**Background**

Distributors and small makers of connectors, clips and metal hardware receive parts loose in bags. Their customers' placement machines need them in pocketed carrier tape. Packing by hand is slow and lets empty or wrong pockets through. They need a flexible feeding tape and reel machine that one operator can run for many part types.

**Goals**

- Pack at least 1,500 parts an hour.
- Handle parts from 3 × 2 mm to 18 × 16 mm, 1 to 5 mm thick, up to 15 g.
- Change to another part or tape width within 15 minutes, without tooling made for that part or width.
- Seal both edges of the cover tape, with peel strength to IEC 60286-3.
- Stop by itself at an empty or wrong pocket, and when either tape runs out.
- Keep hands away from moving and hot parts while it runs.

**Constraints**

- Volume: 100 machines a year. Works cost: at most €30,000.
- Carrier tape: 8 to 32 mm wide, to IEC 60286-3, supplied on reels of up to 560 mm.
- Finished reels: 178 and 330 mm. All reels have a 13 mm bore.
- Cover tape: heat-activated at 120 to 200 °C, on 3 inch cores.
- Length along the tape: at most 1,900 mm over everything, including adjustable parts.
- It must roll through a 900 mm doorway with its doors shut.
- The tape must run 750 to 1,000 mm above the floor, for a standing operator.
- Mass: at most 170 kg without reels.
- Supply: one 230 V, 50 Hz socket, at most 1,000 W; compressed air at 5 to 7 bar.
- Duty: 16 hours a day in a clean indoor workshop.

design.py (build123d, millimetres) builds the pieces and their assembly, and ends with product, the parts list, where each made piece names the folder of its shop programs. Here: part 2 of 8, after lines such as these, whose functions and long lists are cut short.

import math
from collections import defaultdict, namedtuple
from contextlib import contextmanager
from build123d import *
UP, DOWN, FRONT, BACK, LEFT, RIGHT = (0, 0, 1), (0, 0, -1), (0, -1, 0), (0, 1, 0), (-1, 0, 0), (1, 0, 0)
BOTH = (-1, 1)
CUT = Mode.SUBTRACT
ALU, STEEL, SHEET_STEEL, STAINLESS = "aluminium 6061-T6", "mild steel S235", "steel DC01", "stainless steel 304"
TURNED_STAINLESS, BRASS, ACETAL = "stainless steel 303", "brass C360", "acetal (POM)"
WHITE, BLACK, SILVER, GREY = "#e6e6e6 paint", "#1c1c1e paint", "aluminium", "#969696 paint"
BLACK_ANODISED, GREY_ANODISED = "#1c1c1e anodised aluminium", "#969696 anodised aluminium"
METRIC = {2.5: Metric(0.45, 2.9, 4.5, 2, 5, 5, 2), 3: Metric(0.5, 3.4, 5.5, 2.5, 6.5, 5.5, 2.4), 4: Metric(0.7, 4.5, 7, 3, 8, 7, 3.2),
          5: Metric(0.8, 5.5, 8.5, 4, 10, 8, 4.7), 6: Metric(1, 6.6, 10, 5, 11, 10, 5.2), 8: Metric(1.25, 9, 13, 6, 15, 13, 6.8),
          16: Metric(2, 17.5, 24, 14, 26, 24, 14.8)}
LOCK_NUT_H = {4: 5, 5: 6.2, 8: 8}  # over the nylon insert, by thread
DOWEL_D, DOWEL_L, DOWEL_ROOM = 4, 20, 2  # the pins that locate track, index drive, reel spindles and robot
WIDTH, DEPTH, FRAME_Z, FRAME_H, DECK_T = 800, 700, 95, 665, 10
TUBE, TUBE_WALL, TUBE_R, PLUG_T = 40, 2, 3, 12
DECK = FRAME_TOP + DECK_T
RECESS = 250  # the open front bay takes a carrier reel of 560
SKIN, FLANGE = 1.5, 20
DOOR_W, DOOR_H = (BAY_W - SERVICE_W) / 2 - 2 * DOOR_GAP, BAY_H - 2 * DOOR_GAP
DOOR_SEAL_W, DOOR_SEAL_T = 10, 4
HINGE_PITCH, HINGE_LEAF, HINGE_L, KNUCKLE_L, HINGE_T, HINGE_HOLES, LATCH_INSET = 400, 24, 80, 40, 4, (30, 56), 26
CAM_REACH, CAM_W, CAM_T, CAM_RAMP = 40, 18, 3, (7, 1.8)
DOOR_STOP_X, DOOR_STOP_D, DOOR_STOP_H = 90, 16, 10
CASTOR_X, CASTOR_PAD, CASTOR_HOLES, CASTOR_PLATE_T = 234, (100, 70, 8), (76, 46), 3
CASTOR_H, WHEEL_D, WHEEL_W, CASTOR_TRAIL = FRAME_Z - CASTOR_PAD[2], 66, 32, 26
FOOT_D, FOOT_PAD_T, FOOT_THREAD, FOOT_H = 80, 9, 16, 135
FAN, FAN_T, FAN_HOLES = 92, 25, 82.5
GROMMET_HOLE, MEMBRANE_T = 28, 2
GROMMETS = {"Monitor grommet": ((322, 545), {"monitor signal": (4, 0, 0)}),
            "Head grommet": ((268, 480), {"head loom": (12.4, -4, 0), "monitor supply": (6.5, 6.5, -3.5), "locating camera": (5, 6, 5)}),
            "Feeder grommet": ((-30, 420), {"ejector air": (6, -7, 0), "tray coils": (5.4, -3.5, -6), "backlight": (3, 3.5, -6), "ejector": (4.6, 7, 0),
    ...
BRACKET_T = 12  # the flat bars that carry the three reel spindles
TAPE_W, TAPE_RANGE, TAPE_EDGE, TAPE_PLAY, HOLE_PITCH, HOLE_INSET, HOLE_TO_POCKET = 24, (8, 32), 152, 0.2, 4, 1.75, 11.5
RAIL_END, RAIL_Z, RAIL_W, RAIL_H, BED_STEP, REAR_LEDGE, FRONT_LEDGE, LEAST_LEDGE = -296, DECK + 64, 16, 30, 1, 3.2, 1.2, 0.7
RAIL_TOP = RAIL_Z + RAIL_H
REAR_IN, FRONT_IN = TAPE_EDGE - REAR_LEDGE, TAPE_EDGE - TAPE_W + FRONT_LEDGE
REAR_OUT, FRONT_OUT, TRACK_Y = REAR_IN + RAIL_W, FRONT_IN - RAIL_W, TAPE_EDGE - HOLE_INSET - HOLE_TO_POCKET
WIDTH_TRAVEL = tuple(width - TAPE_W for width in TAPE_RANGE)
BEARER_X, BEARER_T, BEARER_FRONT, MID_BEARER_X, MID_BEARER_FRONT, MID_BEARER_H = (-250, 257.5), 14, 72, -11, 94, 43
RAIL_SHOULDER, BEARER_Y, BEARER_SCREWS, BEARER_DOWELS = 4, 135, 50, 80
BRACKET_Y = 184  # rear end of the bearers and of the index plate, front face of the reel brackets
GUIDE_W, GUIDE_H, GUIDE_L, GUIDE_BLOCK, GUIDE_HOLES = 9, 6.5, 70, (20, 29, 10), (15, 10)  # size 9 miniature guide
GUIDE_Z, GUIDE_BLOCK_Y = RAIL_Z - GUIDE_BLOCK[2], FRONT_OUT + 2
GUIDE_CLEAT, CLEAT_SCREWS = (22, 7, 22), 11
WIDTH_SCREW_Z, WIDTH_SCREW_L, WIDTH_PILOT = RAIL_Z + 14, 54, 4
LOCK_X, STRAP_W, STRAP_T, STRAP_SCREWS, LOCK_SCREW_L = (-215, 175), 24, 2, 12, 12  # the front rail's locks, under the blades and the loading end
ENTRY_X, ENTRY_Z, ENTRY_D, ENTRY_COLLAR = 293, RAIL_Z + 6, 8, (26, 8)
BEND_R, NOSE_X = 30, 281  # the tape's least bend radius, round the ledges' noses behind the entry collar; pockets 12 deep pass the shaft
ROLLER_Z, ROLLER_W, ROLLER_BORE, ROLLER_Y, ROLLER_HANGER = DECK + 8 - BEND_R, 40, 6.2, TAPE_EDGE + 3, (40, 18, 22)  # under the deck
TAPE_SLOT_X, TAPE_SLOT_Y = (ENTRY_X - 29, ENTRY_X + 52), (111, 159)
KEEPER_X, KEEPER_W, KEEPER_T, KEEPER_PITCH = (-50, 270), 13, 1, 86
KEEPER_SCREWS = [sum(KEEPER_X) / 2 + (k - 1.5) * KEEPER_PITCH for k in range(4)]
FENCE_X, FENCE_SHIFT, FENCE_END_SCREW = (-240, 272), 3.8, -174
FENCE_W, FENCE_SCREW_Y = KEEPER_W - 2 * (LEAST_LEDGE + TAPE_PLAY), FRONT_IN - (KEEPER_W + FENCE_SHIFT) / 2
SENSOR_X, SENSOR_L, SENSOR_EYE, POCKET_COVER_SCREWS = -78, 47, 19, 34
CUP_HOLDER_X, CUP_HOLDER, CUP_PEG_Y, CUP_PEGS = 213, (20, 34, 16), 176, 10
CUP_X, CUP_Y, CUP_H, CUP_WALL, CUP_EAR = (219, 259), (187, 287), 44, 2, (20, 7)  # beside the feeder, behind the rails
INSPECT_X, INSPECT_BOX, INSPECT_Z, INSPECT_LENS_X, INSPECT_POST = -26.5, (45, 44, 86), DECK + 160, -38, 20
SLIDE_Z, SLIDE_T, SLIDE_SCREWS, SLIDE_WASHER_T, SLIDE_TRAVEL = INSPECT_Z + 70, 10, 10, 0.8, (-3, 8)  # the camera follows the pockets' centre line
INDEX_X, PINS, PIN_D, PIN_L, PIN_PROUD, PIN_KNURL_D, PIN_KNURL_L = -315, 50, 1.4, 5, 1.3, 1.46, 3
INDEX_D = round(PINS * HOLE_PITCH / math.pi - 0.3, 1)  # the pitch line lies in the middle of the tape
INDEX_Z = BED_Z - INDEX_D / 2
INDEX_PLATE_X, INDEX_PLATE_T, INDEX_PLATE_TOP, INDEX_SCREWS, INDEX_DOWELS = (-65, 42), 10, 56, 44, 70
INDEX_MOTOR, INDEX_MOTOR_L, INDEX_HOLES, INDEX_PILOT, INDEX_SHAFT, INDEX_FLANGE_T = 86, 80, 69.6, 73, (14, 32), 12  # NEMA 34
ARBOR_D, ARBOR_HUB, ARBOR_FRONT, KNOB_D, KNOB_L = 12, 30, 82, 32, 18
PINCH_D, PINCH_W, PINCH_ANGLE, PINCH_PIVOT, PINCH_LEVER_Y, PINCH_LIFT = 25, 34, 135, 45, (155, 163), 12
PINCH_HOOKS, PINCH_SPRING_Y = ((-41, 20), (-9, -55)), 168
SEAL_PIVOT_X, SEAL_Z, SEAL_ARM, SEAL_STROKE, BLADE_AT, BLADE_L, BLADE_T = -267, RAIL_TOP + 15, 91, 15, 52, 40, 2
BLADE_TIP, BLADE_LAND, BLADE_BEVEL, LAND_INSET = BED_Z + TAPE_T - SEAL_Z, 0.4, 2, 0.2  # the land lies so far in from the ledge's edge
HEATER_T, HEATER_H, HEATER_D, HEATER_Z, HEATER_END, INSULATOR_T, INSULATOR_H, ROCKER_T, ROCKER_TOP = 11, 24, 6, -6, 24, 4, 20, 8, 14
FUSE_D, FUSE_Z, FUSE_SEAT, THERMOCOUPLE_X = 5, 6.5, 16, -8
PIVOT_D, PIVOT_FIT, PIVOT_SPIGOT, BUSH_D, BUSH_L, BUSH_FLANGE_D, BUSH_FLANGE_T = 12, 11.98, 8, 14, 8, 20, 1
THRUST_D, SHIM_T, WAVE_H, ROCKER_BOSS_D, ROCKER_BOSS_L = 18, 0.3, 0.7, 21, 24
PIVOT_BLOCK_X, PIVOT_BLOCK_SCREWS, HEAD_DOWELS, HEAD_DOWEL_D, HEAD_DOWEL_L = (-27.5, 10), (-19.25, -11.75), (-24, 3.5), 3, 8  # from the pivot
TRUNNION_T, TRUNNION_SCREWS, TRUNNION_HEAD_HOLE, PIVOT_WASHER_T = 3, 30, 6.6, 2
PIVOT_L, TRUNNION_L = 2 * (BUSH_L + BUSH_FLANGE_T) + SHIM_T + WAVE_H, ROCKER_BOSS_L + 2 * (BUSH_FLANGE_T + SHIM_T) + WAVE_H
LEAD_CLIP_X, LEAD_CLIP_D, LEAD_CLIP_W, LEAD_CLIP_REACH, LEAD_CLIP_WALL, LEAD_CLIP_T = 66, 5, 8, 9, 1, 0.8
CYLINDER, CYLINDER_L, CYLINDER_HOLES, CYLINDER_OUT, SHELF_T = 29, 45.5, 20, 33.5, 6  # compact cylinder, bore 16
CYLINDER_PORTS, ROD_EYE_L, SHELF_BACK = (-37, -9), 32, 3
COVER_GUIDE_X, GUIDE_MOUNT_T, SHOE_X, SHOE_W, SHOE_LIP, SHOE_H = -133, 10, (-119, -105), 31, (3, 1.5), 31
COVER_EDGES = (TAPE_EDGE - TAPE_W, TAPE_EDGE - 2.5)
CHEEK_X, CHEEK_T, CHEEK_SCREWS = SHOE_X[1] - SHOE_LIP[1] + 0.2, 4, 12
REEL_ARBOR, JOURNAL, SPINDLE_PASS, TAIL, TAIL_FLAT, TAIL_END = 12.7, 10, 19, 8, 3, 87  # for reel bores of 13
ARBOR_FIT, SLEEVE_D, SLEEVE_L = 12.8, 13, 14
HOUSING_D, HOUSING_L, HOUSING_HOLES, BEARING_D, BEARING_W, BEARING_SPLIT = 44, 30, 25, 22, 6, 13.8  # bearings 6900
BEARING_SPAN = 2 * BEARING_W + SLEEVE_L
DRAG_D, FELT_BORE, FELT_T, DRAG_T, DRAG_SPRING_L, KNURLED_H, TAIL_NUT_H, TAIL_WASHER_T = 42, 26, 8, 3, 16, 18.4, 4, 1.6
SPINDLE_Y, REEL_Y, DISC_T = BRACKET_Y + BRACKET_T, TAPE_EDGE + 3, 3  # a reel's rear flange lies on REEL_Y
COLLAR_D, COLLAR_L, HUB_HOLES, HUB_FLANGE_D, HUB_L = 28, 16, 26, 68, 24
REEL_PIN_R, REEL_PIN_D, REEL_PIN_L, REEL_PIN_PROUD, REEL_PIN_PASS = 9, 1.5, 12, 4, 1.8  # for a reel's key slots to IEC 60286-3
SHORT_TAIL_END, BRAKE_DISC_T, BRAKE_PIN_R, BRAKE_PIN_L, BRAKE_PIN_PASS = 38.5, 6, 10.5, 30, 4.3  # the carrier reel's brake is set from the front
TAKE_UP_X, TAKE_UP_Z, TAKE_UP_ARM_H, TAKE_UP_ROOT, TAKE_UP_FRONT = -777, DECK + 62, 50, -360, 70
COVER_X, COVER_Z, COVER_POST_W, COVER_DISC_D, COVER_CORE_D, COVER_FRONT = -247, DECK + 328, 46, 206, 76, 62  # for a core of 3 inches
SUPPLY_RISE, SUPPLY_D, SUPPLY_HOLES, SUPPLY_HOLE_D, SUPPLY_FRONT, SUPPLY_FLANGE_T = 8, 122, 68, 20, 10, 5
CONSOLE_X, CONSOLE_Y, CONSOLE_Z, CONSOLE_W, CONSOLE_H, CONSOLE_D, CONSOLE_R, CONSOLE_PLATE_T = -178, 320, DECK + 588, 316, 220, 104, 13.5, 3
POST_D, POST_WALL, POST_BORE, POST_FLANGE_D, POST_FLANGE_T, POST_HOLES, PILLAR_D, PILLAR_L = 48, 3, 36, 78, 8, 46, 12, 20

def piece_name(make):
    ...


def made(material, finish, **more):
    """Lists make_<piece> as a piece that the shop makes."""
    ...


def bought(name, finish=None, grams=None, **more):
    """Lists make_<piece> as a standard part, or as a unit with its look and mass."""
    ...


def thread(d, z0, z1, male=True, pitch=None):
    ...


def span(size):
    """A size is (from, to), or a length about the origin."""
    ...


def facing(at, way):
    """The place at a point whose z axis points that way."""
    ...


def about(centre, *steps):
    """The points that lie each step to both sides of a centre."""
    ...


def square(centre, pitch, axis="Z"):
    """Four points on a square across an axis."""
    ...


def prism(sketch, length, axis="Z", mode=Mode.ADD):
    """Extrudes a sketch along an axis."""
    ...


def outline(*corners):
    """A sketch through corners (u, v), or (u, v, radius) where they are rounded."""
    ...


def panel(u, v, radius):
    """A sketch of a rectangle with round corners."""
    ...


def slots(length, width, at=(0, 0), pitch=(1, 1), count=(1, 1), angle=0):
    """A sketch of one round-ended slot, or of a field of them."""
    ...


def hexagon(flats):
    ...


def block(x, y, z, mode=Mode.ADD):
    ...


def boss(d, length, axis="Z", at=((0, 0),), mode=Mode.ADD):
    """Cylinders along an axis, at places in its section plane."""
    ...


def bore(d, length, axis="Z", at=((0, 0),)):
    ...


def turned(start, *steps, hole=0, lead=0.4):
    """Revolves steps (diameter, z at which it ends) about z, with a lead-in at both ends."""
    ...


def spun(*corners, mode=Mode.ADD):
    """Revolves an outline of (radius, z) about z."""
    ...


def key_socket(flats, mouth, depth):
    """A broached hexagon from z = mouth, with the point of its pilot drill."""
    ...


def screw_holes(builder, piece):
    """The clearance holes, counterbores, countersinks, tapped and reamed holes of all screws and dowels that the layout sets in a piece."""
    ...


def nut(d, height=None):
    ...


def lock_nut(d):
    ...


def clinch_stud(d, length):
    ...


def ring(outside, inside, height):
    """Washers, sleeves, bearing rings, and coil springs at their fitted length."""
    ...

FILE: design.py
@bought(f"self-adhesive EPDM foam strip {DOOR_SEAL_W} x {DOOR_SEAL_T}, 1760 long", "black rubber", 11, material="foam")
def make_door_seal():
    """Stuck round the door's flanges; the gap to the frame squeezes it by a quarter."""
    with BuildPart() as p:
        with BuildSketch(Plane.XY.offset((FLANGE - DOOR_SEAL_W) / 2)):
            RectangleRounded(DOOR_W + 2 * DOOR_SEAL_T, DOOR_H + 2 * DOOR_SEAL_T, DOOR_SEAL_T)
            Rectangle(DOOR_W, DOOR_H, mode=CUT)
        extrude(amount=DOOR_SEAL_W)
    return p.part


@bought(f"plain spacer {DOOR_STOP_D} x {METRIC[4].clear} x {DOOR_STOP_H}, polyamide", "black plastic", 2, material="PA6")
def make_door_stop():
    return ring(DOOR_STOP_D, METRIC[4].clear, DOOR_STOP_H)


@made(ALU, "#a4a4a4 anodised aluminium")
def make_deck():
    with BuildPart() as p:
        prism(panel(WIDTH, (0, DEPTH), TUBE_R), (-DECK_T, 0))
        prism(panel(TAPE_SLOT_X, TAPE_SLOT_Y, 5), (-DECK_T, 0), mode=CUT)
        bore(GROMMET_HOLE, (-DECK_T, 0), at=[at for at, _ in GROMMETS.values()])
        bore(POST_BORE, (-DECK_T, 0), at=[(CONSOLE_X, CONSOLE_Y)])
        screw_holes(p, "Deck")
    return p.part


def sealing_grommet(make):
    """Lists make_<piece> as a bought grommet."""
    lines = ", ".join(str(d) for d, _, _ in GROMMETS[piece_name(make)][1].values())
    return bought(f"slit membrane grommet IP54 for a hole of {GROMMET_HOLE}, pierced for lines of {lines}", "black rubber", 5, material="rubber")(make)


def grommet(piece):
    """It is opened round the lines once they are laid; in the deck its slit is pressed shut, and its membrane closes on each line."""
    with BuildPart() as p:
        turned(-DECK_T - 2, (GROMMET_HOLE + 2, -DECK_T), (GROMMET_HOLE, 0), (GROMMET_HOLE + 5, MEMBRANE_T))
        bore(GROMMET_HOLE - 4, (-DECK_T - 2, 0))
        for d, x, y in GROMMETS[piece][1].values():
            bore(d, (0, MEMBRANE_T), at=[(x, y)])
    return p.part


@sealing_grommet
def make_monitor_grommet():
    return grommet("Monitor grommet")


@sealing_grommet
def make_head_grommet():
    return grommet("Head grommet")


@sealing_grommet
def make_feeder_grommet():
    return grommet("Feeder grommet")


@sealing_grommet
def make_track_grommet():
    return grommet("Track grommet")


@sealing_grommet
def make_index_grommet():
    return grommet("Index grommet")


@sealing_grommet
def make_chute_grommet():
    return grommet("Chute grommet")


FOOT = "levelling foot 80, M16 x 90, with rubber pad"


@bought(FOOT, "chrome", 330, material="steel", threads=[thread(FOOT_THREAD, 48, FOOT_H)])
def make_levelling_foot():
    with BuildPart() as p:
        spun((0, FOOT_PAD_T), (FOOT_D / 2, FOOT_PAD_T), (FOOT_D / 2, 23, 4), (14, 36), (FOOT_THREAD / 2, 36), (FOOT_THREAD / 2, FOOT_H), (0, FOOT_H))
        prism(hexagon(22), (36, 48))
    return p.part


@bought(FOOT, "#e87818 plastic", 40, material="rubber")
def make_foot_pad():
    with BuildPart() as p:
        turned(0, (FOOT_D - 2, FOOT_PAD_T), lead=1)
    return p.part


@bought("ISO4032 M16")
def make_foot_nut():
    return nut(FOOT_THREAD)


CASTOR = "swivel castor 66 x 32, plate 96 x 66, 100 kg"


@bought(CASTOR, "blackened steel", 170)
def make_castor_plate():
    with BuildPart() as p:
        prism(panel(96, 66, 8), (-CASTOR_PLATE_T, 0))
        boss(52, (-7, -CASTOR_PLATE_T))
        screw_holes(p, "Castor plate")
    return p.part


@bought(CASTOR, "blackened steel", 210)
def make_castor_fork():
    with BuildPart() as p:
        axle, inside = WHEEL_D / 2 - CASTOR_H, WHEEL_W / 2 + 1
        turned(-15, (56, -7), lead=2)
        cheek = outline((-22, -13), (-19, -28, 12), (CASTOR_TRAIL - 8, axle - 11, 10), (CASTOR_TRAIL + 13, axle - 11, 10), (22, -13))
        for side in BOTH:
            prism(cheek, (side * inside, side * (inside + 3)), "Y")
        bore(8, 2 * inside + 6, "Y", [(CASTOR_TRAIL, axle)])
    return p.part


@bought(CASTOR, "zinc steel", 30)
def make_castor_axle():
    with BuildPart() as p:
        boss(8, WHEEL_W + 8, "Y")
        for side in BOTH:
            prism(hexagon(13), (side * (WHEEL_W / 2 + 4), side * (WHEEL_W / 2 + 9)), "Y")
    return p.part


@bought(CASTOR, "#262626 plastic", 110)
def make_castor_wheel():
    with BuildPart() as p:
        boss(WHEEL_D, WHEEL_W, "Y")
        fillet(p.edges().filter_by(GeomType.CIRCLE), 4)
        for side in BOTH:
            bore(WHEEL_D - 18, (side * (WHEEL_W / 2 - 3), side * WHEEL_W / 2), "Y")
        boss(20, WHEEL_W + 1.8, "Y")
        bore(8.1, WHEEL_W + 2, "Y")
    return p.part


HINGE = f"cabinet hinge {2 * HINGE_LEAF} x {HINGE_L}, die-cast"


@bought(HINGE, "black plastic", 52, material="zinc")
def make_hinge_frame_leaf():
    with BuildPart() as p:
        block((0, HINGE_LEAF), (-HINGE_T, 0), HINGE_L)
        boss(2 * HINGE_T, HINGE_L)
        block(2 * HINGE_T + 1, 2 * HINGE_T, KNUCKLE_L + 0.2, CUT)
        boss(4, HINGE_L)
        screw_holes(p, "Hinge frame leaf")
    return p.part


@bought(HINGE, "black plastic", 46, material="zinc")
def make_hinge_door_leaf():
    with BuildPart() as p:
        block((-HINGE_LEAF, -HINGE_T - 0.5), (-HINGE_T, 0), HINGE_L)
        block((-HINGE_LEAF, 0), (-HINGE_T, 0), KNUCKLE_L)
        boss(2 * HINGE_T, KNUCKLE_L)
        bore(4.1, KNUCKLE_L)
        screw_holes(p, "Hinge door leaf")
    return p.part


LATCH = "quarter-turn cam latch 19 with double-bit insert, opened by a cabinet key"


@bought(LATCH, "chrome", 35, threads=[thread(19, -16, 0, pitch=1)])
def make_latch_barrel():
    with BuildPart() as p:
        turned(-FLANGE, (19, 0), (26, 4), hole=10.1)
        bore(15.2, (-8, 4))
    return p.part


@bought(LATCH, "chrome", 25)
def make_latch_insert():
    with BuildPart() as p:
        turned(-FLANGE - 0.1, (10, -7.95), (15, 4))
        bore(9.5, (-3, 4))
        block(2.5, 13.5, (-3, 4), CUT)
        boss(3, (-3, 3))
        screw_holes(p, "Latch insert")
    return p.part


@bought("cam 40 with lead-in ramps, for a quarter-turn latch", "zinc steel", 18)
def make_latch_cam():
    """Its ramps draw the door in against the seal."""
    with BuildPart() as p:
        prism(slots(CAM_REACH + CAM_W / 2, CAM_W, ((CAM_W / 2 - CAM_REACH) / 2, 0)), (-CAM_T, 0))
        for side in BOTH:
            edge = side * CAM_W / 2
            prism(outline((edge, 0), (edge, -CAM_RAMP[1]), (edge - side * CAM_RAMP[0], 0)), (-CAM_REACH, -CAM_W), "X", CUT)
        screw_holes(p, "Latch cam")
    return p.part


def panel_nut(d, flats, height=4):
    with BuildPart() as p:
        prism(hexagon(flats), (0, height))
        Hole(d / 2)
    return p.part


@bought("panel nut M19 x 1", "zinc steel", 4, threads=[thread(19, 0, 4, False, 1)])
def make_panel_nut_19():
    return panel_nut(19, 22)


@bought("panel nut M22 x 1", "black plastic", 3, threads=[thread(22, 0, 4, False, 1)])
def make_panel_nut_22():
    return panel_nut(22, 27)


@bought("fan 92 x 25, 24 V 3 W, with finger guard", "#3a3a3c plastic", 110)
def make_fan():
    with BuildPart() as p:
        for flange in ((0, 4), (FAN_T - 4, FAN_T)):
            prism(panel(FAN, FAN, 5), flange)
        boss(FAN - 0.5, (0, FAN_T))
        boss(8, (0, FAN_T), at=square((0, 0), FAN_HOLES))
        bore(FAN - 5, (0, FAN_T))
        boss(34, (1, FAN_T))
        block((0, FAN / 2 - 1), 6, (0, 3))
        with PolarLocations(29, 7), Locations(Pos(0, 0, 11) * Rot(40, 0, 0)):
            Box(26, 20, 1.2)
        with BuildSketch(Plane.XY.offset(FAN_T)):
            for radius in (37, 30, 23):
                Circle(radius + 0.8)
                Circle(radius - 0.8, mode=CUT)
            Rectangle(FAN - 2, 3)
            Rectangle(3, FAN - 2)
        extrude(amount=-1.6)
        screw_holes(p, "Fan")
    return p.part


@bought("STUD M4x35")
def make_fan_stud():
    return clinch_stud(4, 35)


@bought("fan filter 92 with washable mat and threaded inserts", "black plastic", 30)
def make_air_filter():
    with BuildPart() as p:
        prism(panel(FAN + 4, FAN + 4, 6), (0, 8))
        prism(slots(32, 6, pitch=(37, 9), count=(2, 8)), (0, 8), mode=CUT)
        screw_holes(p, "Air filter")
    return p.part


# ---------------------------------------------------------------- Tape track

def bearer(front, height, piece):
    """Stands on the deck, with a shoulder that lines up the rear rail; its origin is the foot of its rear end."""
    with BuildPart() as p:
        step, top = GUIDE_BLOCK_Y + GUIDE_BLOCK[1] / 2 - WIDTH_TRAVEL[0] - BRACKET_Y, RAIL_Z - DECK
        nose, shoulder, crown = front - BRACKET_Y, REAR_OUT - BRACKET_Y, top + RAIL_SHOULDER
        prism(outline((nose, 0), (0, 0), (0, crown), (shoulder, crown), (shoulder, top), (step, top), (step, height), (nose, height)), BEARER_T, "X")
        screw_holes(p, piece)
    return p.part


@made(ALU, SILVER)
def make_left_bearer():
    return bearer(BEARER_FRONT, GUIDE_Z - DECK, "Left bearer")


@made(ALU, SILVER)
def make_right_bearer():
    return bearer(BEARER_FRONT, GUIDE_Z - DECK, "Right bearer")


@made(ALU, SILVER)
def make_middle_bearer():
    return bearer(MID_BEARER_FRONT, MID_BEARER_H, "Middle bearer")


GUIDE = "miniature linear guide size 9, rail 70, one block"


@bought(GUIDE, "steel", 27)
def make_width_guide():
    with BuildPart() as p:
        block(GUIDE_W, GUIDE_L, (0, GUIDE_H))
        for side in BOTH:
            block((side * 3.7, side * GUIDE_W), GUIDE_L, (3.8, 5.4), CUT)
        screw_holes(p, "Width guide")
    return p.part


@bought(GUIDE, "steel", 16)
def make_width_guide_block():
    with BuildPart() as p:
        block(*GUIDE_BLOCK[:2], (2, GUIDE_BLOCK[2]))
        block(GUIDE_W + 0.1, GUIDE_L, (0, GUIDE_H + 0.05), CUT)
        for side in BOTH:
            block((side * 3.75, side * 5), GUIDE_BLOCK[1], (3.85, 5.35))
        screw_holes(p, "Width guide block")
    return p.part


@made(ALU, BLACK_ANODISED)
def make_guide_cleat():
    """Braces the front rail on its guide block, under the seal head; its back is y = 0."""
    with BuildPart() as p:
        width, thick, height = GUIDE_CLEAT
        block(width, (-thick, 0), (0, height))
        screw_holes(p, "Guide cleat")
    return p.part


def rail(side, ledge, piece):
    """Its inner face is y = 0 and its underside z = 0; the tape's flange comes up round the nose and runs on the ledge."""
    with BuildPart() as p:
        left, across, bed = RAIL_END, (0, side * RAIL_W), RAIL_H - BED_STEP
        entry, nose = (ENTRY_X, ENTRY_Z - RAIL_Z), (NOSE_X, bed - BEND_R)
        with BuildSketch(mode=Mode.PRIVATE) as wall:
            with Locations(nose):
                Circle(BEND_R + BED_STEP)
            split(bisect_by=Plane.ZX)
            add(outline((left, 0), (NOSE_X, 0), (NOSE_X, RAIL_H), (left, RAIL_H)))
        with BuildSketch(mode=Mode.PRIVATE) as over_ledge:
            add(outline((left, bed), (NOSE_X, bed), nose, (NOSE_X + 2 * BEND_R, nose[1]), (NOSE_X + 2 * BEND_R, RAIL_H), (left, RAIL_H)))
            with Locations(nose):
                Circle(BEND_R, mode=CUT)
        prism(wall.sketch, across, "Y")
        boss(18, across, "Y", [entry])
        fillet(p.edges().filter_by(Axis.Y).filter_by(lambda edge: edge.is_interior), 7)
        bore(INDEX_D + 5, across, "Y", [(INDEX_X, INDEX_Z - RAIL_Z)])
        prism(over_ledge.sketch, (0, side * (ledge + TAPE_PLAY)), "Y", CUT)
        if side < 0:
            block((FENCE_X[0] - 1, FENCE_X[1] + 1), across, (bed, RAIL_H), CUT)
        bore(ENTRY_D + 0.2 * (side < 0), across, "Y", [entry])
        bore(6 + 0.1 * (side < 0), across, "Y", [(MID_BEARER_X, WIDTH_SCREW_Z - RAIL_Z)])
        screw_holes(p, piece)
    return p.part


@made(ALU, "#b4b4b4 anodised aluminium", threads=[{**thread(6, 0, 0, False), "from": [MID_BEARER_X, 0, WIDTH_SCREW_Z - RAIL_Z], "to": [MID_BEARER_X, RAIL_W, WIDTH_SCREW_Z - RAIL_Z]}])
def make_rear_rail():
    return rail(1, REAR_LEDGE, "Rear rail")


@made(ALU, "#b4b4b4 anodised aluminium")
def make_front_rail():
    return rail(-1, LEAST_LEDGE + FENCE_SHIFT, "Front rail")


def cross_slots(places, thick):
    """For the screws of a strip that is set across the track."""
    for x in places:
        prism(slots(METRIC[3].clear + FENCE_SHIFT, METRIC[3].clear, (x, 0), angle=90), (0, thick), mode=CUT)


@made(STAINLESS, "stainless steel")
def make_keeper_strip():
    with BuildPart() as p:
        prism(panel(KEEPER_X, KEEPER_W, 2), (0, KEEPER_T))
        cross_slots(KEEPER_SCREWS, KEEPER_T)
    return p.part


@made(STAINLESS, "stainless steel")
def make_tape_fence():
    """It lies flush in the front rail and guides the tape's edge."""
    with BuildPart() as p:
        (left, right), half = FENCE_X, FENCE_W / 2
        prism(outline((left, -half, 2), (right, -half, 2), (right, half - FENCE_SHIFT, 2), (right - 20, half, 30), (left, half, 2)), (0, BED_STEP))
        cross_slots([FENCE_END_SCREW, *[SENSOR_X + x for x in span(POCKET_COVER_SCREWS)], *KEEPER_SCREWS], BED_STEP)
    return p.part


@made(TURNED_STAINLESS, "stainless steel", threads=[thread(6, RAIL_W + 2, WIDTH_SCREW_L - WIDTH_PILOT)])
def make_width_screw():
    with BuildPart() as p:
        turned(-6, (10, -0.05), (6, RAIL_W + 0.05), (4, RAIL_W + 0.8), (6, WIDTH_SCREW_L - WIDTH_PILOT), (4.5, WIDTH_SCREW_L))
        key_socket(5, -6, 3.5)
    return p.part


@made(STAINLESS, "stainless steel")
def make_lock_strap():
    """Screwed under the rear rail, whose middle is its origin; a knurled screw in its slot clamps the front rail to it."""
    with BuildPart() as p:
        near, far = (FRONT_OUT - REAR_IN - end for end in WIDTH_TRAVEL)
        prism(panel(STRAP_W, (far - RAIL_W / 2, RAIL_W / 2), 3), (-STRAP_T, 0))
        prism(slots(near - far + METRIC[5].clear + 1, METRIC[5].clear, (0, (near + far) / 2), angle=90), (-STRAP_T, 0), mode=CUT)
        screw_holes(p, "Lock strap")
    return p.part


@bought(f"knurled thumb screw DIN 464 M5 x {LOCK_SCREW_L}", "blackened steel", 15, threads=[thread(5, -LOCK_SCREW_L, 0)])
def make_rail_lock_screw():
    with BuildPart() as p:
        turned(-LOCK_SCREW_L, (5, 0), (10, 7.5), (20, 11.5))
    return p.part


@bought("DIN6799 4")
def make_e_clip():
    with BuildPart() as p:
        turned(0, (9, 0.7), hole=4, lead=0)
        block((0, 5), 3.3, (0, 0.7), CUT)
    return p.part


@made(TURNED_STAINLESS, "stainless steel")
def make_entry_shaft():
    with BuildPart() as p:
        turned(0, (ENTRY_D + 0.03, RAIL_W), (ENTRY_D - 0.05, REAR_OUT - FRONT_OUT + WIDTH_TRAVEL[1]))
        screw_holes(p, "Entry shaft")
    return p.part


@made(ACETAL, "white plastic")
def make_entry_collar():
    with BuildPart() as p:
        turned(0, ENTRY_COLLAR, lead=1.5)
        bore(14, (ENTRY_COLLAR[1] - 3, ENTRY_COLLAR[1]))
        screw_holes(p, "Entry collar")
    return p.part


@made(ACETAL, "white plastic")
def make_entry_roller():
    """Leads the carrier tape up through the deck, clear of the slot's edges."""
    with BuildPart() as p:
        turned(0.15, (2 * BEND_R, ROLLER_W - 0.15), hole=ROLLER_BORE, lead=1)
    return p.part


@bought(f"shoulder screw ISO 7379 6 x {ROLLER_W}, M5", "steel", 12, threads=[thread(5, -8, -1.5)])
def make_roller_axle():
    return shoulder_screw(ROLLER_W)


@made(ALU, SILVER)
def make_roller_hanger():
    with BuildPart() as p:
        width, thick, height = ROLLER_HANGER
        prism(panel(width, (0, thick), 2), (-height, 0))
        screw_holes(p, "Roller hanger")
    return p.part


@made(ALU, SILVER)
def make_pocket_cover():
    """Its lip keeps the parts in their pockets on the way to the cover tape, and ends short of the hole sensor's eye."""
    with BuildPart() as p:
        half, lip_end = SENSOR_L / 2, SENSOR_EYE - 5
        prism(outline((-half, 0), (half, 0), (half, KEEPER_W), (lip_end, KEEPER_W, 4.5), (lip_end, 32, 2), (-half, 32, 2)), (0, 2))
        block(SENSOR_L, (0, KEEPER_W), (0, 12))
        screw_holes(p, "Pocket cover")
    return p.part


@bought("photoelectric sprocket-hole sensor 24 V", "#a0a0a0 plastic", 40)
def make_hole_sensor():
    with BuildPart() as p:
        prism(outline((0, -18), (10, -18), (10, 22, 2), (-RAIL_W, 22, 2), (-RAIL_W, 3), (0, 3)), SENSOR_L, "X")
        bore(3, (3, 4), at=[(SENSOR_EYE, TAPE_EDGE - HOLE_INSET - REAR_OUT)])
        screw_holes(p, "Hole sensor")
    return p.part


CUP_PEG_PLACES = about((CUP_HOLDER_X, CUP_PEG_Y), (CUP_PEGS / 2, 0))


@made(ALU, SILVER)
def make_cup_holder():
    with BuildPart() as p:
        width, depth, height = CUP_HOLDER
        prism(panel(width, (-depth, 0), 2), (-height, 0))
        screw_holes(p, "Cup holder")
    return p.part


@made(ACETAL, "black plastic")
def make_reject_cup():
    """It holds 140 ml, and lifts off the two pegs in its ear."""
    with BuildPart() as p:
        (left, right), (front, back), (reach, thick) = CUP_X, CUP_Y, CUP_EAR
        ear = CUP_HOLDER_X - CUP_HOLDER[0] / 2
        prism(panel(CUP_X, CUP_Y, 3), (0, CUP_H))
        prism(outline((ear, front - reach, 3), (right, front - reach, 3), (right, back, 3), (left, back, 3), (left, BRACKET_Y - 1, 5.5), (ear, BRACKET_Y - 1, 3)), (CUP_H - thick, CUP_H))
        prism(panel((left + CUP_WALL, right - CUP_WALL), (front + CUP_WALL, back - CUP_WALL), 9), (CUP_WALL, CUP_H), mode=CUT)
        bore(METRIC[DOWEL_D].clear, (CUP_H - thick, CUP_H), at=CUP_PEG_PLACES)
    return p.part


@made(ALU, BLACK_ANODISED)
def make_inspection_post():
    with BuildPart() as p:
        block(BEARER_T, (0, INSPECT_POST), (0, SLIDE_Z - DECK))
        screw_holes(p, "Inspection post")
    return p.part


@made(ALU, BLACK_ANODISED)
def make_camera_slide():
    """Two screws in its slot clamp it on the post's top, whose middle is its origin."""
    with BuildPart() as p:
        face, end = TRACK_Y + INSPECT_BOX[1] / 2 - BRACKET_Y - INSPECT_POST / 2, INSPECT_POST / 2 + 5
        prism(outline((face, -49), (face + SLIDE_T, -49), (face + SLIDE_T, 0, 4.5), (end, 0), (end, SLIDE_T), (face, SLIDE_T)), BEARER_T, "X")
        length = SLIDE_SCREWS + SLIDE_TRAVEL[1] - SLIDE_TRAVEL[0] + METRIC[4].clear
        prism(slots(length, METRIC[4].clear, (0, -sum(SLIDE_TRAVEL) / 2), angle=90), (0, SLIDE_T), mode=CUT)
        screw_holes(p, "Camera slide")
    return p.part


@bought("ISO7089 M4")
def make_slide_washer():
    return ring(9, 4.3, SLIDE_WASHER_T)


@bought("vision sensor with coaxial light, 24 V 5 W", "#f5a030 paint", 230, threads=[thread(12, 0, 6, False, 0.5), thread(12, INSPECT_BOX[2], INSPECT_BOX[2] + 8, pitch=1)])
def make_pocket_camera():
    with BuildPart() as p:
        width, depth, height = INSPECT_BOX
        middle = INSPECT_X - INSPECT_LENS_X
        prism(panel((middle - width / 2, middle + width / 2), depth, 3), (0, height))
        bore(12, (0, 6))
        boss(12, (height, height + 8))
        screw_holes(p, "Pocket camera")
    return p.part


@bought("borescope lens M12, 58 long", "black plastic", 25, threads=[thread(12, 0, 5, pitch=0.5)])
def make_pocket_lens():
    with BuildPart() as p:
        spun((0, 5), (6, 5), (6, 0), (8.5, 0), (8.5, -13), (7.5, -13), (7.5, -15), (9, -15), (9, -24), (5, -42), (5, -56), (4, -56), (4, -55), (0, -55))
    return p.part


@bought("M12 plug, 8 pins, moulded", "#58585a plastic", 15, threads=[thread(12, 0, 9, False, 1)])
def make_camera_plug():
    with BuildPart() as p:
        spun((0, 9), (6, 9), (6, 0), (7.5, 0), (7.5, 12), (6, 12), (6, 30), (4, 42), (0, 42))
    return p.part


@made(ALU, SILVER)
def make_cover_guide_mount():
    with BuildPart() as p:
        prism(outline((-27, -25), (27, -25), (27, 0), (-8, 0, 3), (-8, 19, 2), (-33, 19, 2), (-33, 3), (-27, 0, 3)), (-GUIDE_MOUNT_T, 0), "Y")
        block(6, (-GUIDE_MOUNT_T, 2 - GUIDE_MOUNT_T), (-25, 0), CUT)
        screw_holes(p, "Cover guide mount")
    return p.part


@made(ALU, SILVER)
def make_cover_guide_block():
    with BuildPart() as p:
        right = SHOE_X[0] - COVER_GUIDE_X
        prism(outline((-33, 3), (right, 3), (right, 31), (-18, 31, 6), (-33, 25, 3)), (0, 40), "Y")
        screw_holes(p, "Cover guide block")
    return p.part


@made(BRASS, "brass")
def make_cover_shoe():
    """The cover tape runs along its lip, at y = 0, and round its nose on to the carrier."""
    with BuildPart() as p:
        length, nose = SHOE_X[1] - SHOE_X[0], SHOE_X[1] - SHOE_X[0] - SHOE_LIP[1]
        prism(outline((0, 0.2), (length, 0.2, 7), (length, SHOE_H, 6), (0, SHOE_H)), (-SHOE_LIP[0], 0), "Y")
        prism(outline((0, 0.8), (nose, 0.8, 6), (nose, SHOE_H, 6), (0, SHOE_H)), (0, SHOE_W), "Y")
        screw_holes(p, "Cover shoe")
    return p.part


@made(BRASS, "brass")
def make_cover_cheek():
    """Screwed behind the rear rail; its finger stands beside the shoe's nose and guides the cover tape's rear edge."""
    with BuildPart() as p:
        prism(outline((-18, -15, 2), (CHEEK_T, -15, 2), (CHEEK_T, 22), (0, 22), (0, 0, 3), (-18, 0, 2)), (0, CHEEK_T), "Y")
        block((0, CHEEK_T), (COVER_EDGES[1] - REAR_OUT, 0), (0.2, 22))
        screw_holes(p, "Cover cheek")
    return p.part


# ---------------------------------------------------------------- Index drive

@made(ALU, SILVER)
def make_index_plate():
    with BuildPart() as p:
        (left, right), foot, top, thick = INDEX_PLATE_X, DECK - INDEX_Z, INDEX_PLATE_TOP, (-INDEX_PLATE_T, 0)
        prism(outline((left, foot), (right, foot), (right, top - 17), (right - 22, top), (left + 32, top, 10), (left, top - 26, 10)), thick, "Y")
        bore(ARBOR_HUB + 4, thick, "Y")
        bore(INDEX_PILOT, (-2.5, 0), "Y")
        screw_holes(p, "Index plate")
    return p.part


INDEX_STEPPER = "stepper motor NEMA 34, 4.5 N m, 48 V 4.2 A"


@bought(INDEX_STEPPER, "#202022 paint", 2300)
def make_index_motor():
    """Its flange has four plain holes; the nuts lie in the body's corner notches."""
    with BuildPart() as p:
        notches = [(side * (INDEX_HOLES / 2 - 7), side * INDEX_MOTOR) for side in BOTH]
        prism(panel(INDEX_MOTOR, INDEX_MOTOR, 5), (0, INDEX_FLANGE_T), "Y")
        prism(panel(INDEX_MOTOR - 1, INDEX_MOTOR - 1, 5), (INDEX_FLANGE_T, INDEX_MOTOR_L - INDEX_FLANGE_T), "Y")
        prism(panel(INDEX_MOTOR, INDEX_MOTOR, 5), (INDEX_MOTOR_L - INDEX_FLANGE_T, INDEX_MOTOR_L), "Y")
        for across in notches:
            for up in notches:
                prism(panel(across, up, 7), (INDEX_FLANGE_T, INDEX_MOTOR_L), "Y", CUT)
        boss(INDEX_PILOT - 0.03, (-2, 0), "Y")
        bore(INDEX_SHAFT[0] + 0.1, (-2, 20), "Y")
        screw_holes(p, "Index motor")
    return p.part


@bought(INDEX_STEPPER, "steel", 60)
def make_index_motor_shaft():
    with BuildPart() as p:
        d, length = INDEX_SHAFT
        boss(d - 0.02, (-length, 20), "Y")
        block(d, (-length, -7), (d / 2 - 1, d), CUT)
    return p.part


@made(TURNED_STAINLESS, "stainless steel")
def make_index_arbor():
    """From the pin wheel's seat, z toward the operator."""
    with BuildPart() as p:
        back, front = TAPE_EDGE + INDEX_PLATE_T - BRACKET_Y, TAPE_EDGE - ARBOR_FRONT
        turned(back, (ARBOR_HUB, 0), (ARBOR_D + 6, REAR_LEDGE), (ARBOR_D - 0.03, front))
        bore(INDEX_SHAFT[0], (back, 0.5))
        block(ARBOR_D, (ARBOR_D / 2 - 1, ARBOR_D), (REAR_LEDGE + 2, front), CUT)
        screw_holes(p, "Index arbor")
    return p.part


PIN_PLACES = [Rot(0, 0, 360 / PINS * k) * facing((INDEX_D / 2 + PIN_PROUD - PIN_L, 0, HOLE_INSET), RIGHT) for k in range(PINS)]


@made(TURNED_STAINLESS, "stainless steel")
def make_pin_wheel():
    with BuildPart() as p:
        turned(0, (INDEX_D, REAR_LEDGE), hole=ARBOR_D + 6, lead=0.2)
        with Locations(*PIN_PLACES):
            Cylinder(PIN_D / 2, PIN_L, align=(Align.CENTER, Align.CENTER, Align.MIN), mode=CUT)
        screw_holes(p, "Pin wheel")
    return p.part


@bought("sprocket pin 1.4 x 5, hardened, with a knurled shank and a tapered nose", "steel", 0.06)
def make_sprocket_pin():
    with BuildPart() as p:
        spun((0, 0), (PIN_KNURL_D / 2, 0), (PIN_KNURL_D / 2, PIN_KNURL_L), (PIN_D / 2, PIN_KNURL_L), (PIN_D / 2, PIN_L - 0.9), (PIN_D / 4, PIN_L), (0, PIN_L))
    return p.part


@made(TURNED_STAINLESS, "stainless steel")
def make_support_wheel():
    """Carries the tape's front flange; it is moved along the arbor with the track's width."""
    with BuildPart() as p:
        turned(0, (INDEX_D, 8), (22, 18), hole=ARBOR_D, lead=0.1)
        spun((11, 3), (INDEX_D / 2 - 4, 3), (INDEX_D / 2 - 4, 8), (11, 8), mode=CUT)
        screw_holes(p, "Support wheel")
    return p.part


@made(ALU, SILVER)
def make_index_knob():
    with BuildPart() as p:
        turned(0, (KNOB_D, KNOB_L), lead=1.5)
        bore(ARBOR_D, (0, KNOB_L - 6))
        screw_holes(p, "Index knob")
    return p.part

@made(ALU, SILVER)
def make_pinch_lever():
    with BuildPart() as p:
        thick = (0, PINCH_LEVER_Y[1] - PINCH_LEVER_Y[0])
        prism(outline((16, -8, 3), (16, 11, 4), (-32, 11, 12), (-64, -13, 2), (-62, -18, 2), (-48, -16, 3), (-47, -31, 5), (-35, -31, 5), (-20, -8, 6)), thick, "Y")
        bore(6, thick, "Y")
        screw_holes(p, "Pinch lever")
    return p.part


@made(ALU, SILVER)
def make_pinch_spacer():
    return ring(12, 6.1, BRACKET_Y - INDEX_PLATE_T - PINCH_LEVER_Y[1] - 0.1)


def shoulder_screw(length):
    with BuildPart() as p:
        turned(-8, (5, -1.5), (3.8, 0), (5.96, length), (10, length + 4.5))
        key_socket(3, length + 4.5, -2.5)
    return p.part


@made(TURNED_STAINLESS, "stainless steel", threads=[thread(5, -8, -1.5)])
def make_pinch_pivot():
    return shoulder_screw(BRACKET_Y - INDEX_PLATE_T - PINCH_LEVER_Y[0] + 0.1)


@made(TURNED_STAINLESS, "stainless steel", threads=[thread(5, -8, -1.5)])
def make_pinch_axle():
    return shoulder_screw(PINCH_W + 2.2)


@made("phosphor bronze", "bronze")
def make_pinch_core():
    with BuildPart() as p:
        turned(0, (14, PINCH_W + 2), hole=6)
    return p.part


@made("rubber PU", "#b4a078 plastic")
def make_pinch_tyre():
    with BuildPart() as p:
        groove = PINCH_LEVER_Y[0] - 1.1 - TAPE_EDGE + HOLE_INSET
        turned(0, (PINCH_D, groove - 1.1), (PINCH_D - 4, groove + 1.1), (PINCH_D, PINCH_W), hole=14)
    return p.part


@bought("spring anchor M3 with groove and head, 10 proud", "steel", 1, threads=[thread(3, -5, 0)])
def make_spring_anchor():
    with BuildPart() as p:
        turned(-5, (3, 0), (7, 2), (4, 4), (3, 6), (4, 8.7), (7, 10), lead=0.2)
    return p.part


@made(STAINLESS, "blackened steel")
def make_pinch_spring():
    """Wire 0.7, hooked; 58 free."""
    return ring(5, 3.6, math.dist(*PINCH_HOOKS) - 4)


# ---------------------------------------------------------------- Seal heads

@made(ALU, SILVER)
def make_seal_pivot_block():
    """Two dowels in the rail place it, so that the head keeps its setting when it is lifted off."""
    with BuildPart() as p:
        left, right = PIVOT_BLOCK_X
        prism(outline((left, 0), (right, 0), (right, 25, 8), (-9, 25, 8), (left, 9, 3)), 2 * BUSH_L, "Y")
        bore(BUSH_D, 2 * BUSH_L, "Y", [(0, SEAL_Z - RAIL_TOP)])
        screw_holes(p, "Seal pivot block")
    return p.part


@bought(f"PTFE-lined flanged plain bush ISO 3547 {PIVOT_D} x {BUSH_D} x {BUSH_L + BUSH_FLANGE_T}, flange {BUSH_FLANGE_D}, to 280 C", "bronze", 4, material="steel")
def make_seal_bush():
    with BuildPart() as p:
        turned(-BUSH_L, (BUSH_D + 0.04, 0), (BUSH_FLANGE_D, BUSH_FLANGE_T), hole=PIVOT_D + 0.02, lead=0)
    return p.part


@bought(f"shim ring DIN 988 {PIVOT_D} x {THRUST_D} x {SHIM_T}", "stainless steel", 0.3, material="stainless steel")
def make_seal_shim():
    """It runs on a bush's flange. The one on the trunnion's shoulder is picked from 0.1 to 0.5, and sets the seam across the tape."""
    return ring(THRUST_D, PIVOT_D + 0.1, SHIM_T)


@bought(f"wave washer {PIVOT_D} x {THRUST_D}, 1.6 high when free, 40 N at {WAVE_H}", "stainless steel", 0.3, material="stainless spring steel")
def make_seal_wave_washer():
    """It draws its shaft against the far bush's flange, so that the blade has no end play."""
    return ring(THRUST_D, PIVOT_D + 0.3, WAVE_H)


@bought(f"ISO2338 {HEAD_DOWEL_D}x{HEAD_DOWEL_L}")
def make_head_dowel():
    with BuildPart() as p:
        turned(0, (HEAD_DOWEL_D, HEAD_DOWEL_L), lead=0.3)
    return p.part


@made(TURNED_STAINLESS, "stainless steel")
def make_seal_pivot():
    """Its shoulder is screwed tight against the rocker, and it turns in the block's two bushes."""
    with BuildPart() as p:
        turned(-PIVOT_L - 1.5, (THRUST_D, -PIVOT_L), (PIVOT_FIT, 0), (PIVOT_SPIGOT - 0.03, ROCKER_T - 0.5), lead=0.3)
        screw_holes(p, "Seal pivot")
    return p.part


@made(TURNED_STAINLESS, "stainless steel")
def make_seal_trunnion():
    """It turns a little in the rocker, so that the blade lies flat on tape of any thickness."""
    with BuildPart() as p:
        turned(-TRUNNION_T, (BLADE_L, 0), (PIVOT_FIT, TRUNNION_L), lead=0.3)
        block(BLADE_L, INSULATOR_H, (-TRUNNION_T, TRUNNION_L), Mode.INTERSECT)
        screw_holes(p, "Seal trunnion")
    return p.part


@bought(f"large washer ISO 7094 5.5 x {THRUST_D}", "stainless steel", 3.6, material="stainless steel")
def make_pivot_washer():
    return ring(THRUST_D, 5.5, PIVOT_WASHER_T)


@made(ALU, SILVER)
def make_seal_rocker():
    """Its boss holds the trunnion's two bushes far apart. The heads of the trunnion's screws lie loose in two holes, which end the blade's swing."""
    with BuildPart() as p:
        prism(outline((-9, -11, 9), (SEAL_ARM + 8, -11, 6), (SEAL_ARM + 8, 9, 6), (SEAL_ARM - 14, ROCKER_TOP, 6), (14, ROCKER_TOP, 10), (-9, 8, 9)), ROCKER_T, "Y")
        bore(PIVOT_SPIGOT, ROCKER_T, "Y")
        seat = (ROCKER_T / 2 - ROCKER_BOSS_L, ROCKER_T / 2)
        boss(ROCKER_BOSS_D, seat, "Y", [(BLADE_AT, 0)])
        bore(BUSH_D, seat, "Y", [(BLADE_AT, 0)])
        bore(TRUNNION_HEAD_HOLE, ROCKER_T, "Y", about((BLADE_AT, 0), (TRUNNION_SCREWS / 2, 0)))
        prism(slots(8.5, 5, (SEAL_ARM + 0.7, 0)), ROCKER_T, "Y", CUT)
        screw_holes(p, "Seal rocker")
    return p.part


@made(ALU, SILVER)
def make_rear_seal_rocker():
    front = make_seal_rocker()
    with BuildPart() as p:
        add(front)
        mirror(about=Plane.XZ, mode=Mode.REPLACE)
    return p.part


@made("PEEK", "#c8bca0 plastic")
def make_seal_insulator():
    with BuildPart() as p:
        block(BLADE_L, INSULATOR_T, INSULATOR_H)
        screw_holes(p, "Seal insulator")
    return p.part


@made(BRASS, "chrome")
def make_heater_block():
    with BuildPart() as p:
        block(BLADE_L, HEATER_T, HEATER_H)
        bore(HEATER_D, BLADE_L, "X", [(0, HEATER_Z)])
        bore(FUSE_D, (BLADE_L / 2 - FUSE_SEAT, BLADE_L / 2), "X", [(0, FUSE_Z)])
        screw_holes(p, "Heater block")
    return p.part


def seal_blade_blank(stock=0):
    with BuildPart() as p:
        block(BLADE_L, BLADE_T, (BLADE_TIP - stock, HEATER_H / 2))
        screw_holes(p, "Seal blade")
    return p.part


@made("tool steel D2", "steel")
def make_seal_blade():
    """Its land welds one seam."""
    blank = seal_blade_blank()
    with BuildPart() as p:
        add(blank)
        for side in BOTH:
            face = side * BLADE_T / 2
            prism(outline((side * BLADE_LAND / 2, BLADE_TIP), (face, BLADE_TIP), (face, BLADE_TIP + BLADE_BEVEL)), BLADE_L, "X", CUT)
    return p.part


@bought("cartridge heater 6 x 40, 230 V 80 W, with earth lead", "stainless steel", 7)
def make_seal_heater():
    with BuildPart() as p:
        boss(HEATER_D - 0.02, BLADE_L, "X")
        boss(HEATER_D - 1, (0, HEATER_END), "X")
    return p.part


@bought("thermal fuse 257 C, 250 V 10 A, potted in a sheath 5 x 20, with leads", "stainless steel", 2)
def make_thermal_fuse():
    """In series with the heater; it needs neither controller nor thermocouple."""
    with BuildPart() as p:
        boss(FUSE_D - 0.04, (BLADE_L / 2 - FUSE_SEAT, HEATER_END), "X")
    return p.part


@bought(f"P-clip {LEAD_CLIP_D}, stainless with a silicone liner", "stainless steel", 1.5, material="stainless steel")
def make_lead_clip():
    with BuildPart() as p:
        loop = [(-LEAD_CLIP_REACH, LEAD_CLIP_D / 2 + LEAD_CLIP_WALL)]
        block(LEAD_CLIP_W, (-LEAD_CLIP_REACH, ROCKER_T / 2), (0, LEAD_CLIP_T))
        boss(LEAD_CLIP_D + 2 * LEAD_CLIP_WALL, LEAD_CLIP_W, "X", loop)
        bore(LEAD_CLIP_D, LEAD_CLIP_W, "X", loop)
        screw_holes(p, "Lead clip")
    return p.part


@bought("thermocouple type K, screw-in M4, angled", "stainless steel", 2, threads=[thread(4, -5, 0)])
def make_thermocouple():
    with BuildPart() as p:
        turned(-5, (4, 0), (3, 7))
        prism(hexagon(7), (0, 3))
        boss(2.6, (-4, 0), "X", [(0, 5)])
    return p.part


@made(ALU, "#5c5e60 anodised aluminium")
def make_cylinder_bracket():
    """Its back is y = 0, on the rail's outer face."""
    with BuildPart() as p:
        reach = CYLINDER_OUT - RAIL_W + 15
        prism(outline((0, 0), (reach, 0), (reach, SHELF_T), (SHELF_BACK, SHELF_T), (SHELF_BACK, 28), (0, 28)), 30, "X")
        bore(12, (0, SHELF_T), at=[(0, CYLINDER_OUT - RAIL_W)])
        screw_holes(p, "Cylinder bracket")
    return p.part


SEAL_CYLINDER = "compact air cylinder 16 x 15, double acting, with reed switch"


@bought(SEAL_CYLINDER, SILVER, 70)
def make_seal_cylinder():
    with BuildPart() as p:
        prism(panel(CYLINDER, CYLINDER, 3), (-CYLINDER_L, 0))
        with PolarLocations(CYLINDER / 2, 4), Locations((0, -4.5, -CYLINDER_L / 2), (0, 4.5, -CYLINDER_L / 2)):
            Box(3, 2, CYLINDER_L, mode=CUT)
        bore(8.1, (-25, 0))
        screw_holes(p, "Seal cylinder")
    return p.part


@bought(SEAL_CYLINDER, "chrome", 15, threads=[thread(6, 5, 19)])
def make_seal_piston_rod():
    with BuildPart() as p:
        turned(-25, (8, 5), (6, 19))
    return p.part


@bought("push-in union M5 for hose 4, with throttle", "chrome", 4, threads=[thread(5, -4, 0)])
def make_hose_union():
    with BuildPart() as p:
        turned(-4, (5, 0), (8, 13), (9, 15))
        prism(hexagon(9), (0, 6))
        Hole(1.25)
    return p.part


@bought("ISO4032 M6")
def make_rod_nut():
    return nut(6)


@made(BRASS, "brass", threads=[thread(6, -ROD_EYE_L, 10 - ROD_EYE_L, False)])
def make_rod_eye():
    with BuildPart() as p:
        boss(10, (-ROD_EYE_L, 0))
        Sphere(7)
        for side in BOTH:
            block(14, (side * 4, side * 7), (-14, 7), CUT)
        bore(5, 8, "Y")
        bore(6, (-ROD_EYE_L, 10 - ROD_EYE_L))
        bore(5, (-ROD_EYE_L, 14 - ROD_EYE_L))
    return p.part


@made(TURNED_STAINLESS, "stainless steel")
def make_rod_eye_pin():
    with BuildPart() as p:
        turned(0, (4.95, 10), (5.03, 18), (8, 19.5))
    return p.part


# ---------------------------------------------------------------- Reel spindles

@made(ALU, SILVER)
def make_bearing_housing():
    """Both bearings sit in one bore, between its lip and the bar that it is screwed to."""
    with BuildPart() as p:
        turned(0, (HOUSING_D, HOUSING_L), hole=SPINDLE_PASS)
        seat = BEARING_D / 2 - 0.003  # K7
        spun((0, 0), (seat + 0.3, 0), (seat, 0.5), (seat, BEARING_SPAN), (0, BEARING_SPAN), mode=CUT)
        screw_holes(p, "Bearing housing")
    return p.part


@bought("BEARING 6900")
def make_bearing_outer_ring():
    return ring(BEARING_D, BEARING_SPLIT + 0.6, BEARING_W)


@bought("BEARING 6900")
def make_bearing_inner_ring():
    return ring(BEARING_SPLIT, JOURNAL, BEARING_W)


@made(TURNED_STAINLESS, "stainless steel")
def make_spindle_sleeve():
    """It lies between the inner rings, so that the nut clamps them on the spindle's shoulder without loading the balls."""
    with BuildPart() as p:
        turned(0, (SLEEVE_D, SLEEVE_L), hole=JOURNAL + 0.05, lead=0.2)
    return p.part


def reel_spindle(reach, tail_end=TAIL_END):
    """Of ground bar, which the reel slides on as it is; a long tail has a flat for its drag washer."""
    with BuildPart() as p:
        turned(-reach, (REEL_ARBOR, 0), (JOURNAL, BEARING_SPAN - 0.4), (6.2, BEARING_SPAN + TAIL_WASHER_T), (TAIL, tail_end), lead=0.8)
        if tail_end == TAIL_END:
            block(TAIL, (TAIL_FLAT, TAIL), (HOUSING_L + 6, TAIL_END), CUT)
    return p.part


TAIL_THREAD = [thread(TAIL, BEARING_SPAN + TAIL_WASHER_T, TAIL_END)]


@made(TURNED_STAINLESS, "stainless steel", threads=TAIL_THREAD)
def make_take_up_spindle():
    return reel_spindle(SPINDLE_Y - TAKE_UP_FRONT)


@made(TURNED_STAINLESS, "stainless steel", threads=TAIL_THREAD)
def make_cover_spindle():
    return reel_spindle(SPINDLE_Y - COVER_FRONT)


@made(TURNED_STAINLESS, "stainless steel", threads=[thread(TAIL, BEARING_SPAN + TAIL_WASHER_T, SHORT_TAIL_END)])
def make_supply_spindle():
    return reel_spindle(RECESS + BRACKET_T - SUPPLY_FRONT, SHORT_TAIL_END)


@bought(f"hardened dowel pin ISO 8734 {REEL_PIN_D} x {REEL_PIN_L}", "steel", 0.2, material="hardened steel")
def make_reel_pin():
    with BuildPart() as p:
        turned(REEL_PIN_PROUD - REEL_PIN_L, (REEL_PIN_D + 0.01, REEL_PIN_PROUD), lead=0.3)
    return p.part


@bought(f"hardened shim ring DIN 988 {TAIL} x 14 x {TAIL_WASHER_T}", "steel", 1.3, material="hardened steel")
def make_spindle_washer():
    """It bears on the inner ring alone."""
    return ring(14, TAIL + 0.1, TAIL_WASHER_T)


@bought("nylon-insert lock nut DIN 985 M8", "zinc steel", 5, material="steel", threads=[thread(TAIL, 0, LOCK_NUT_H[TAIL], False)])
def make_spindle_lock_nut():
    """Tightened to 6 N m."""
    return lock_nut(TAIL)


@bought("ISO4035 M8")
def make_spindle_nut():
    return nut(TAIL, TAIL_NUT_H)


@made("felt", "#d8d4c8 plastic")
def make_friction_ring():
    return ring(DRAG_D, FELT_BORE, FELT_T)


@made(STAINLESS, "stainless steel")
def make_drag_washer():
    with BuildPart() as p:
        with BuildSketch():
            Circle(DRAG_D / 2)
            Circle(TAIL / 2 + 0.15, mode=CUT)
            with Locations((0, TAIL_FLAT + 1.15)):
                Rectangle(TAIL, 2)
        extrude(amount=DRAG_T)
    return p.part


@made(STAINLESS, "stainless steel")
def make_drag_spring():
    """Wire 1; 26 free."""
    return ring(12, 10, DRAG_SPRING_L)


@made(STAINLESS, "stainless steel")
def make_clutch_spring():
    """Wire 1.2; 26 free, 29 N as drawn."""
    return ring(12, 9.6, DRAG_SPRING_L)


@made(STAINLESS, "stainless steel")
def make_brake_spring():
    """Wire 1.2; 26 free, 14 N as drawn."""
    return ring(16, 13.6, DRAG_SPRING_L)


@made(ALU, BLACK_ANODISED)
def make_brake_disc():
    """It slides on the carrier spindle, and its pin turns it with the collar."""
    with BuildPart() as p:
        turned(0, (DRAG_D, BRAKE_DISC_T), hole=ARBOR_FIT)
        screw_holes(p, "Brake disc")
    return p.part


@bought(f"ISO2338 {DOWEL_D}x{BRAKE_PIN_L}")
def make_brake_pin():
    with BuildPart() as p:
        turned(0, (DOWEL_D, BRAKE_PIN_L))
    return p.part


@made(ALU, BLACK_ANODISED)
def make_brake_collar():
    """Pushed along the spindle and locked, it sets the spring."""
    with BuildPart() as p:
        turned(0, (COLLAR_D, COLLAR_L), hole=ARBOR_FIT)
        bore(BRAKE_PIN_PASS, (0, COLLAR_L), at=[(0, BRAKE_PIN_R)])
        screw_holes(p, "Brake collar")
    return p.part


@bought("DIN466 M8")
def make_knurled_nut():
    with BuildPart() as p:
        turned(0, (16, 10.4), (32, KNURLED_H), hole=TAIL, lead=0)
    return p.part
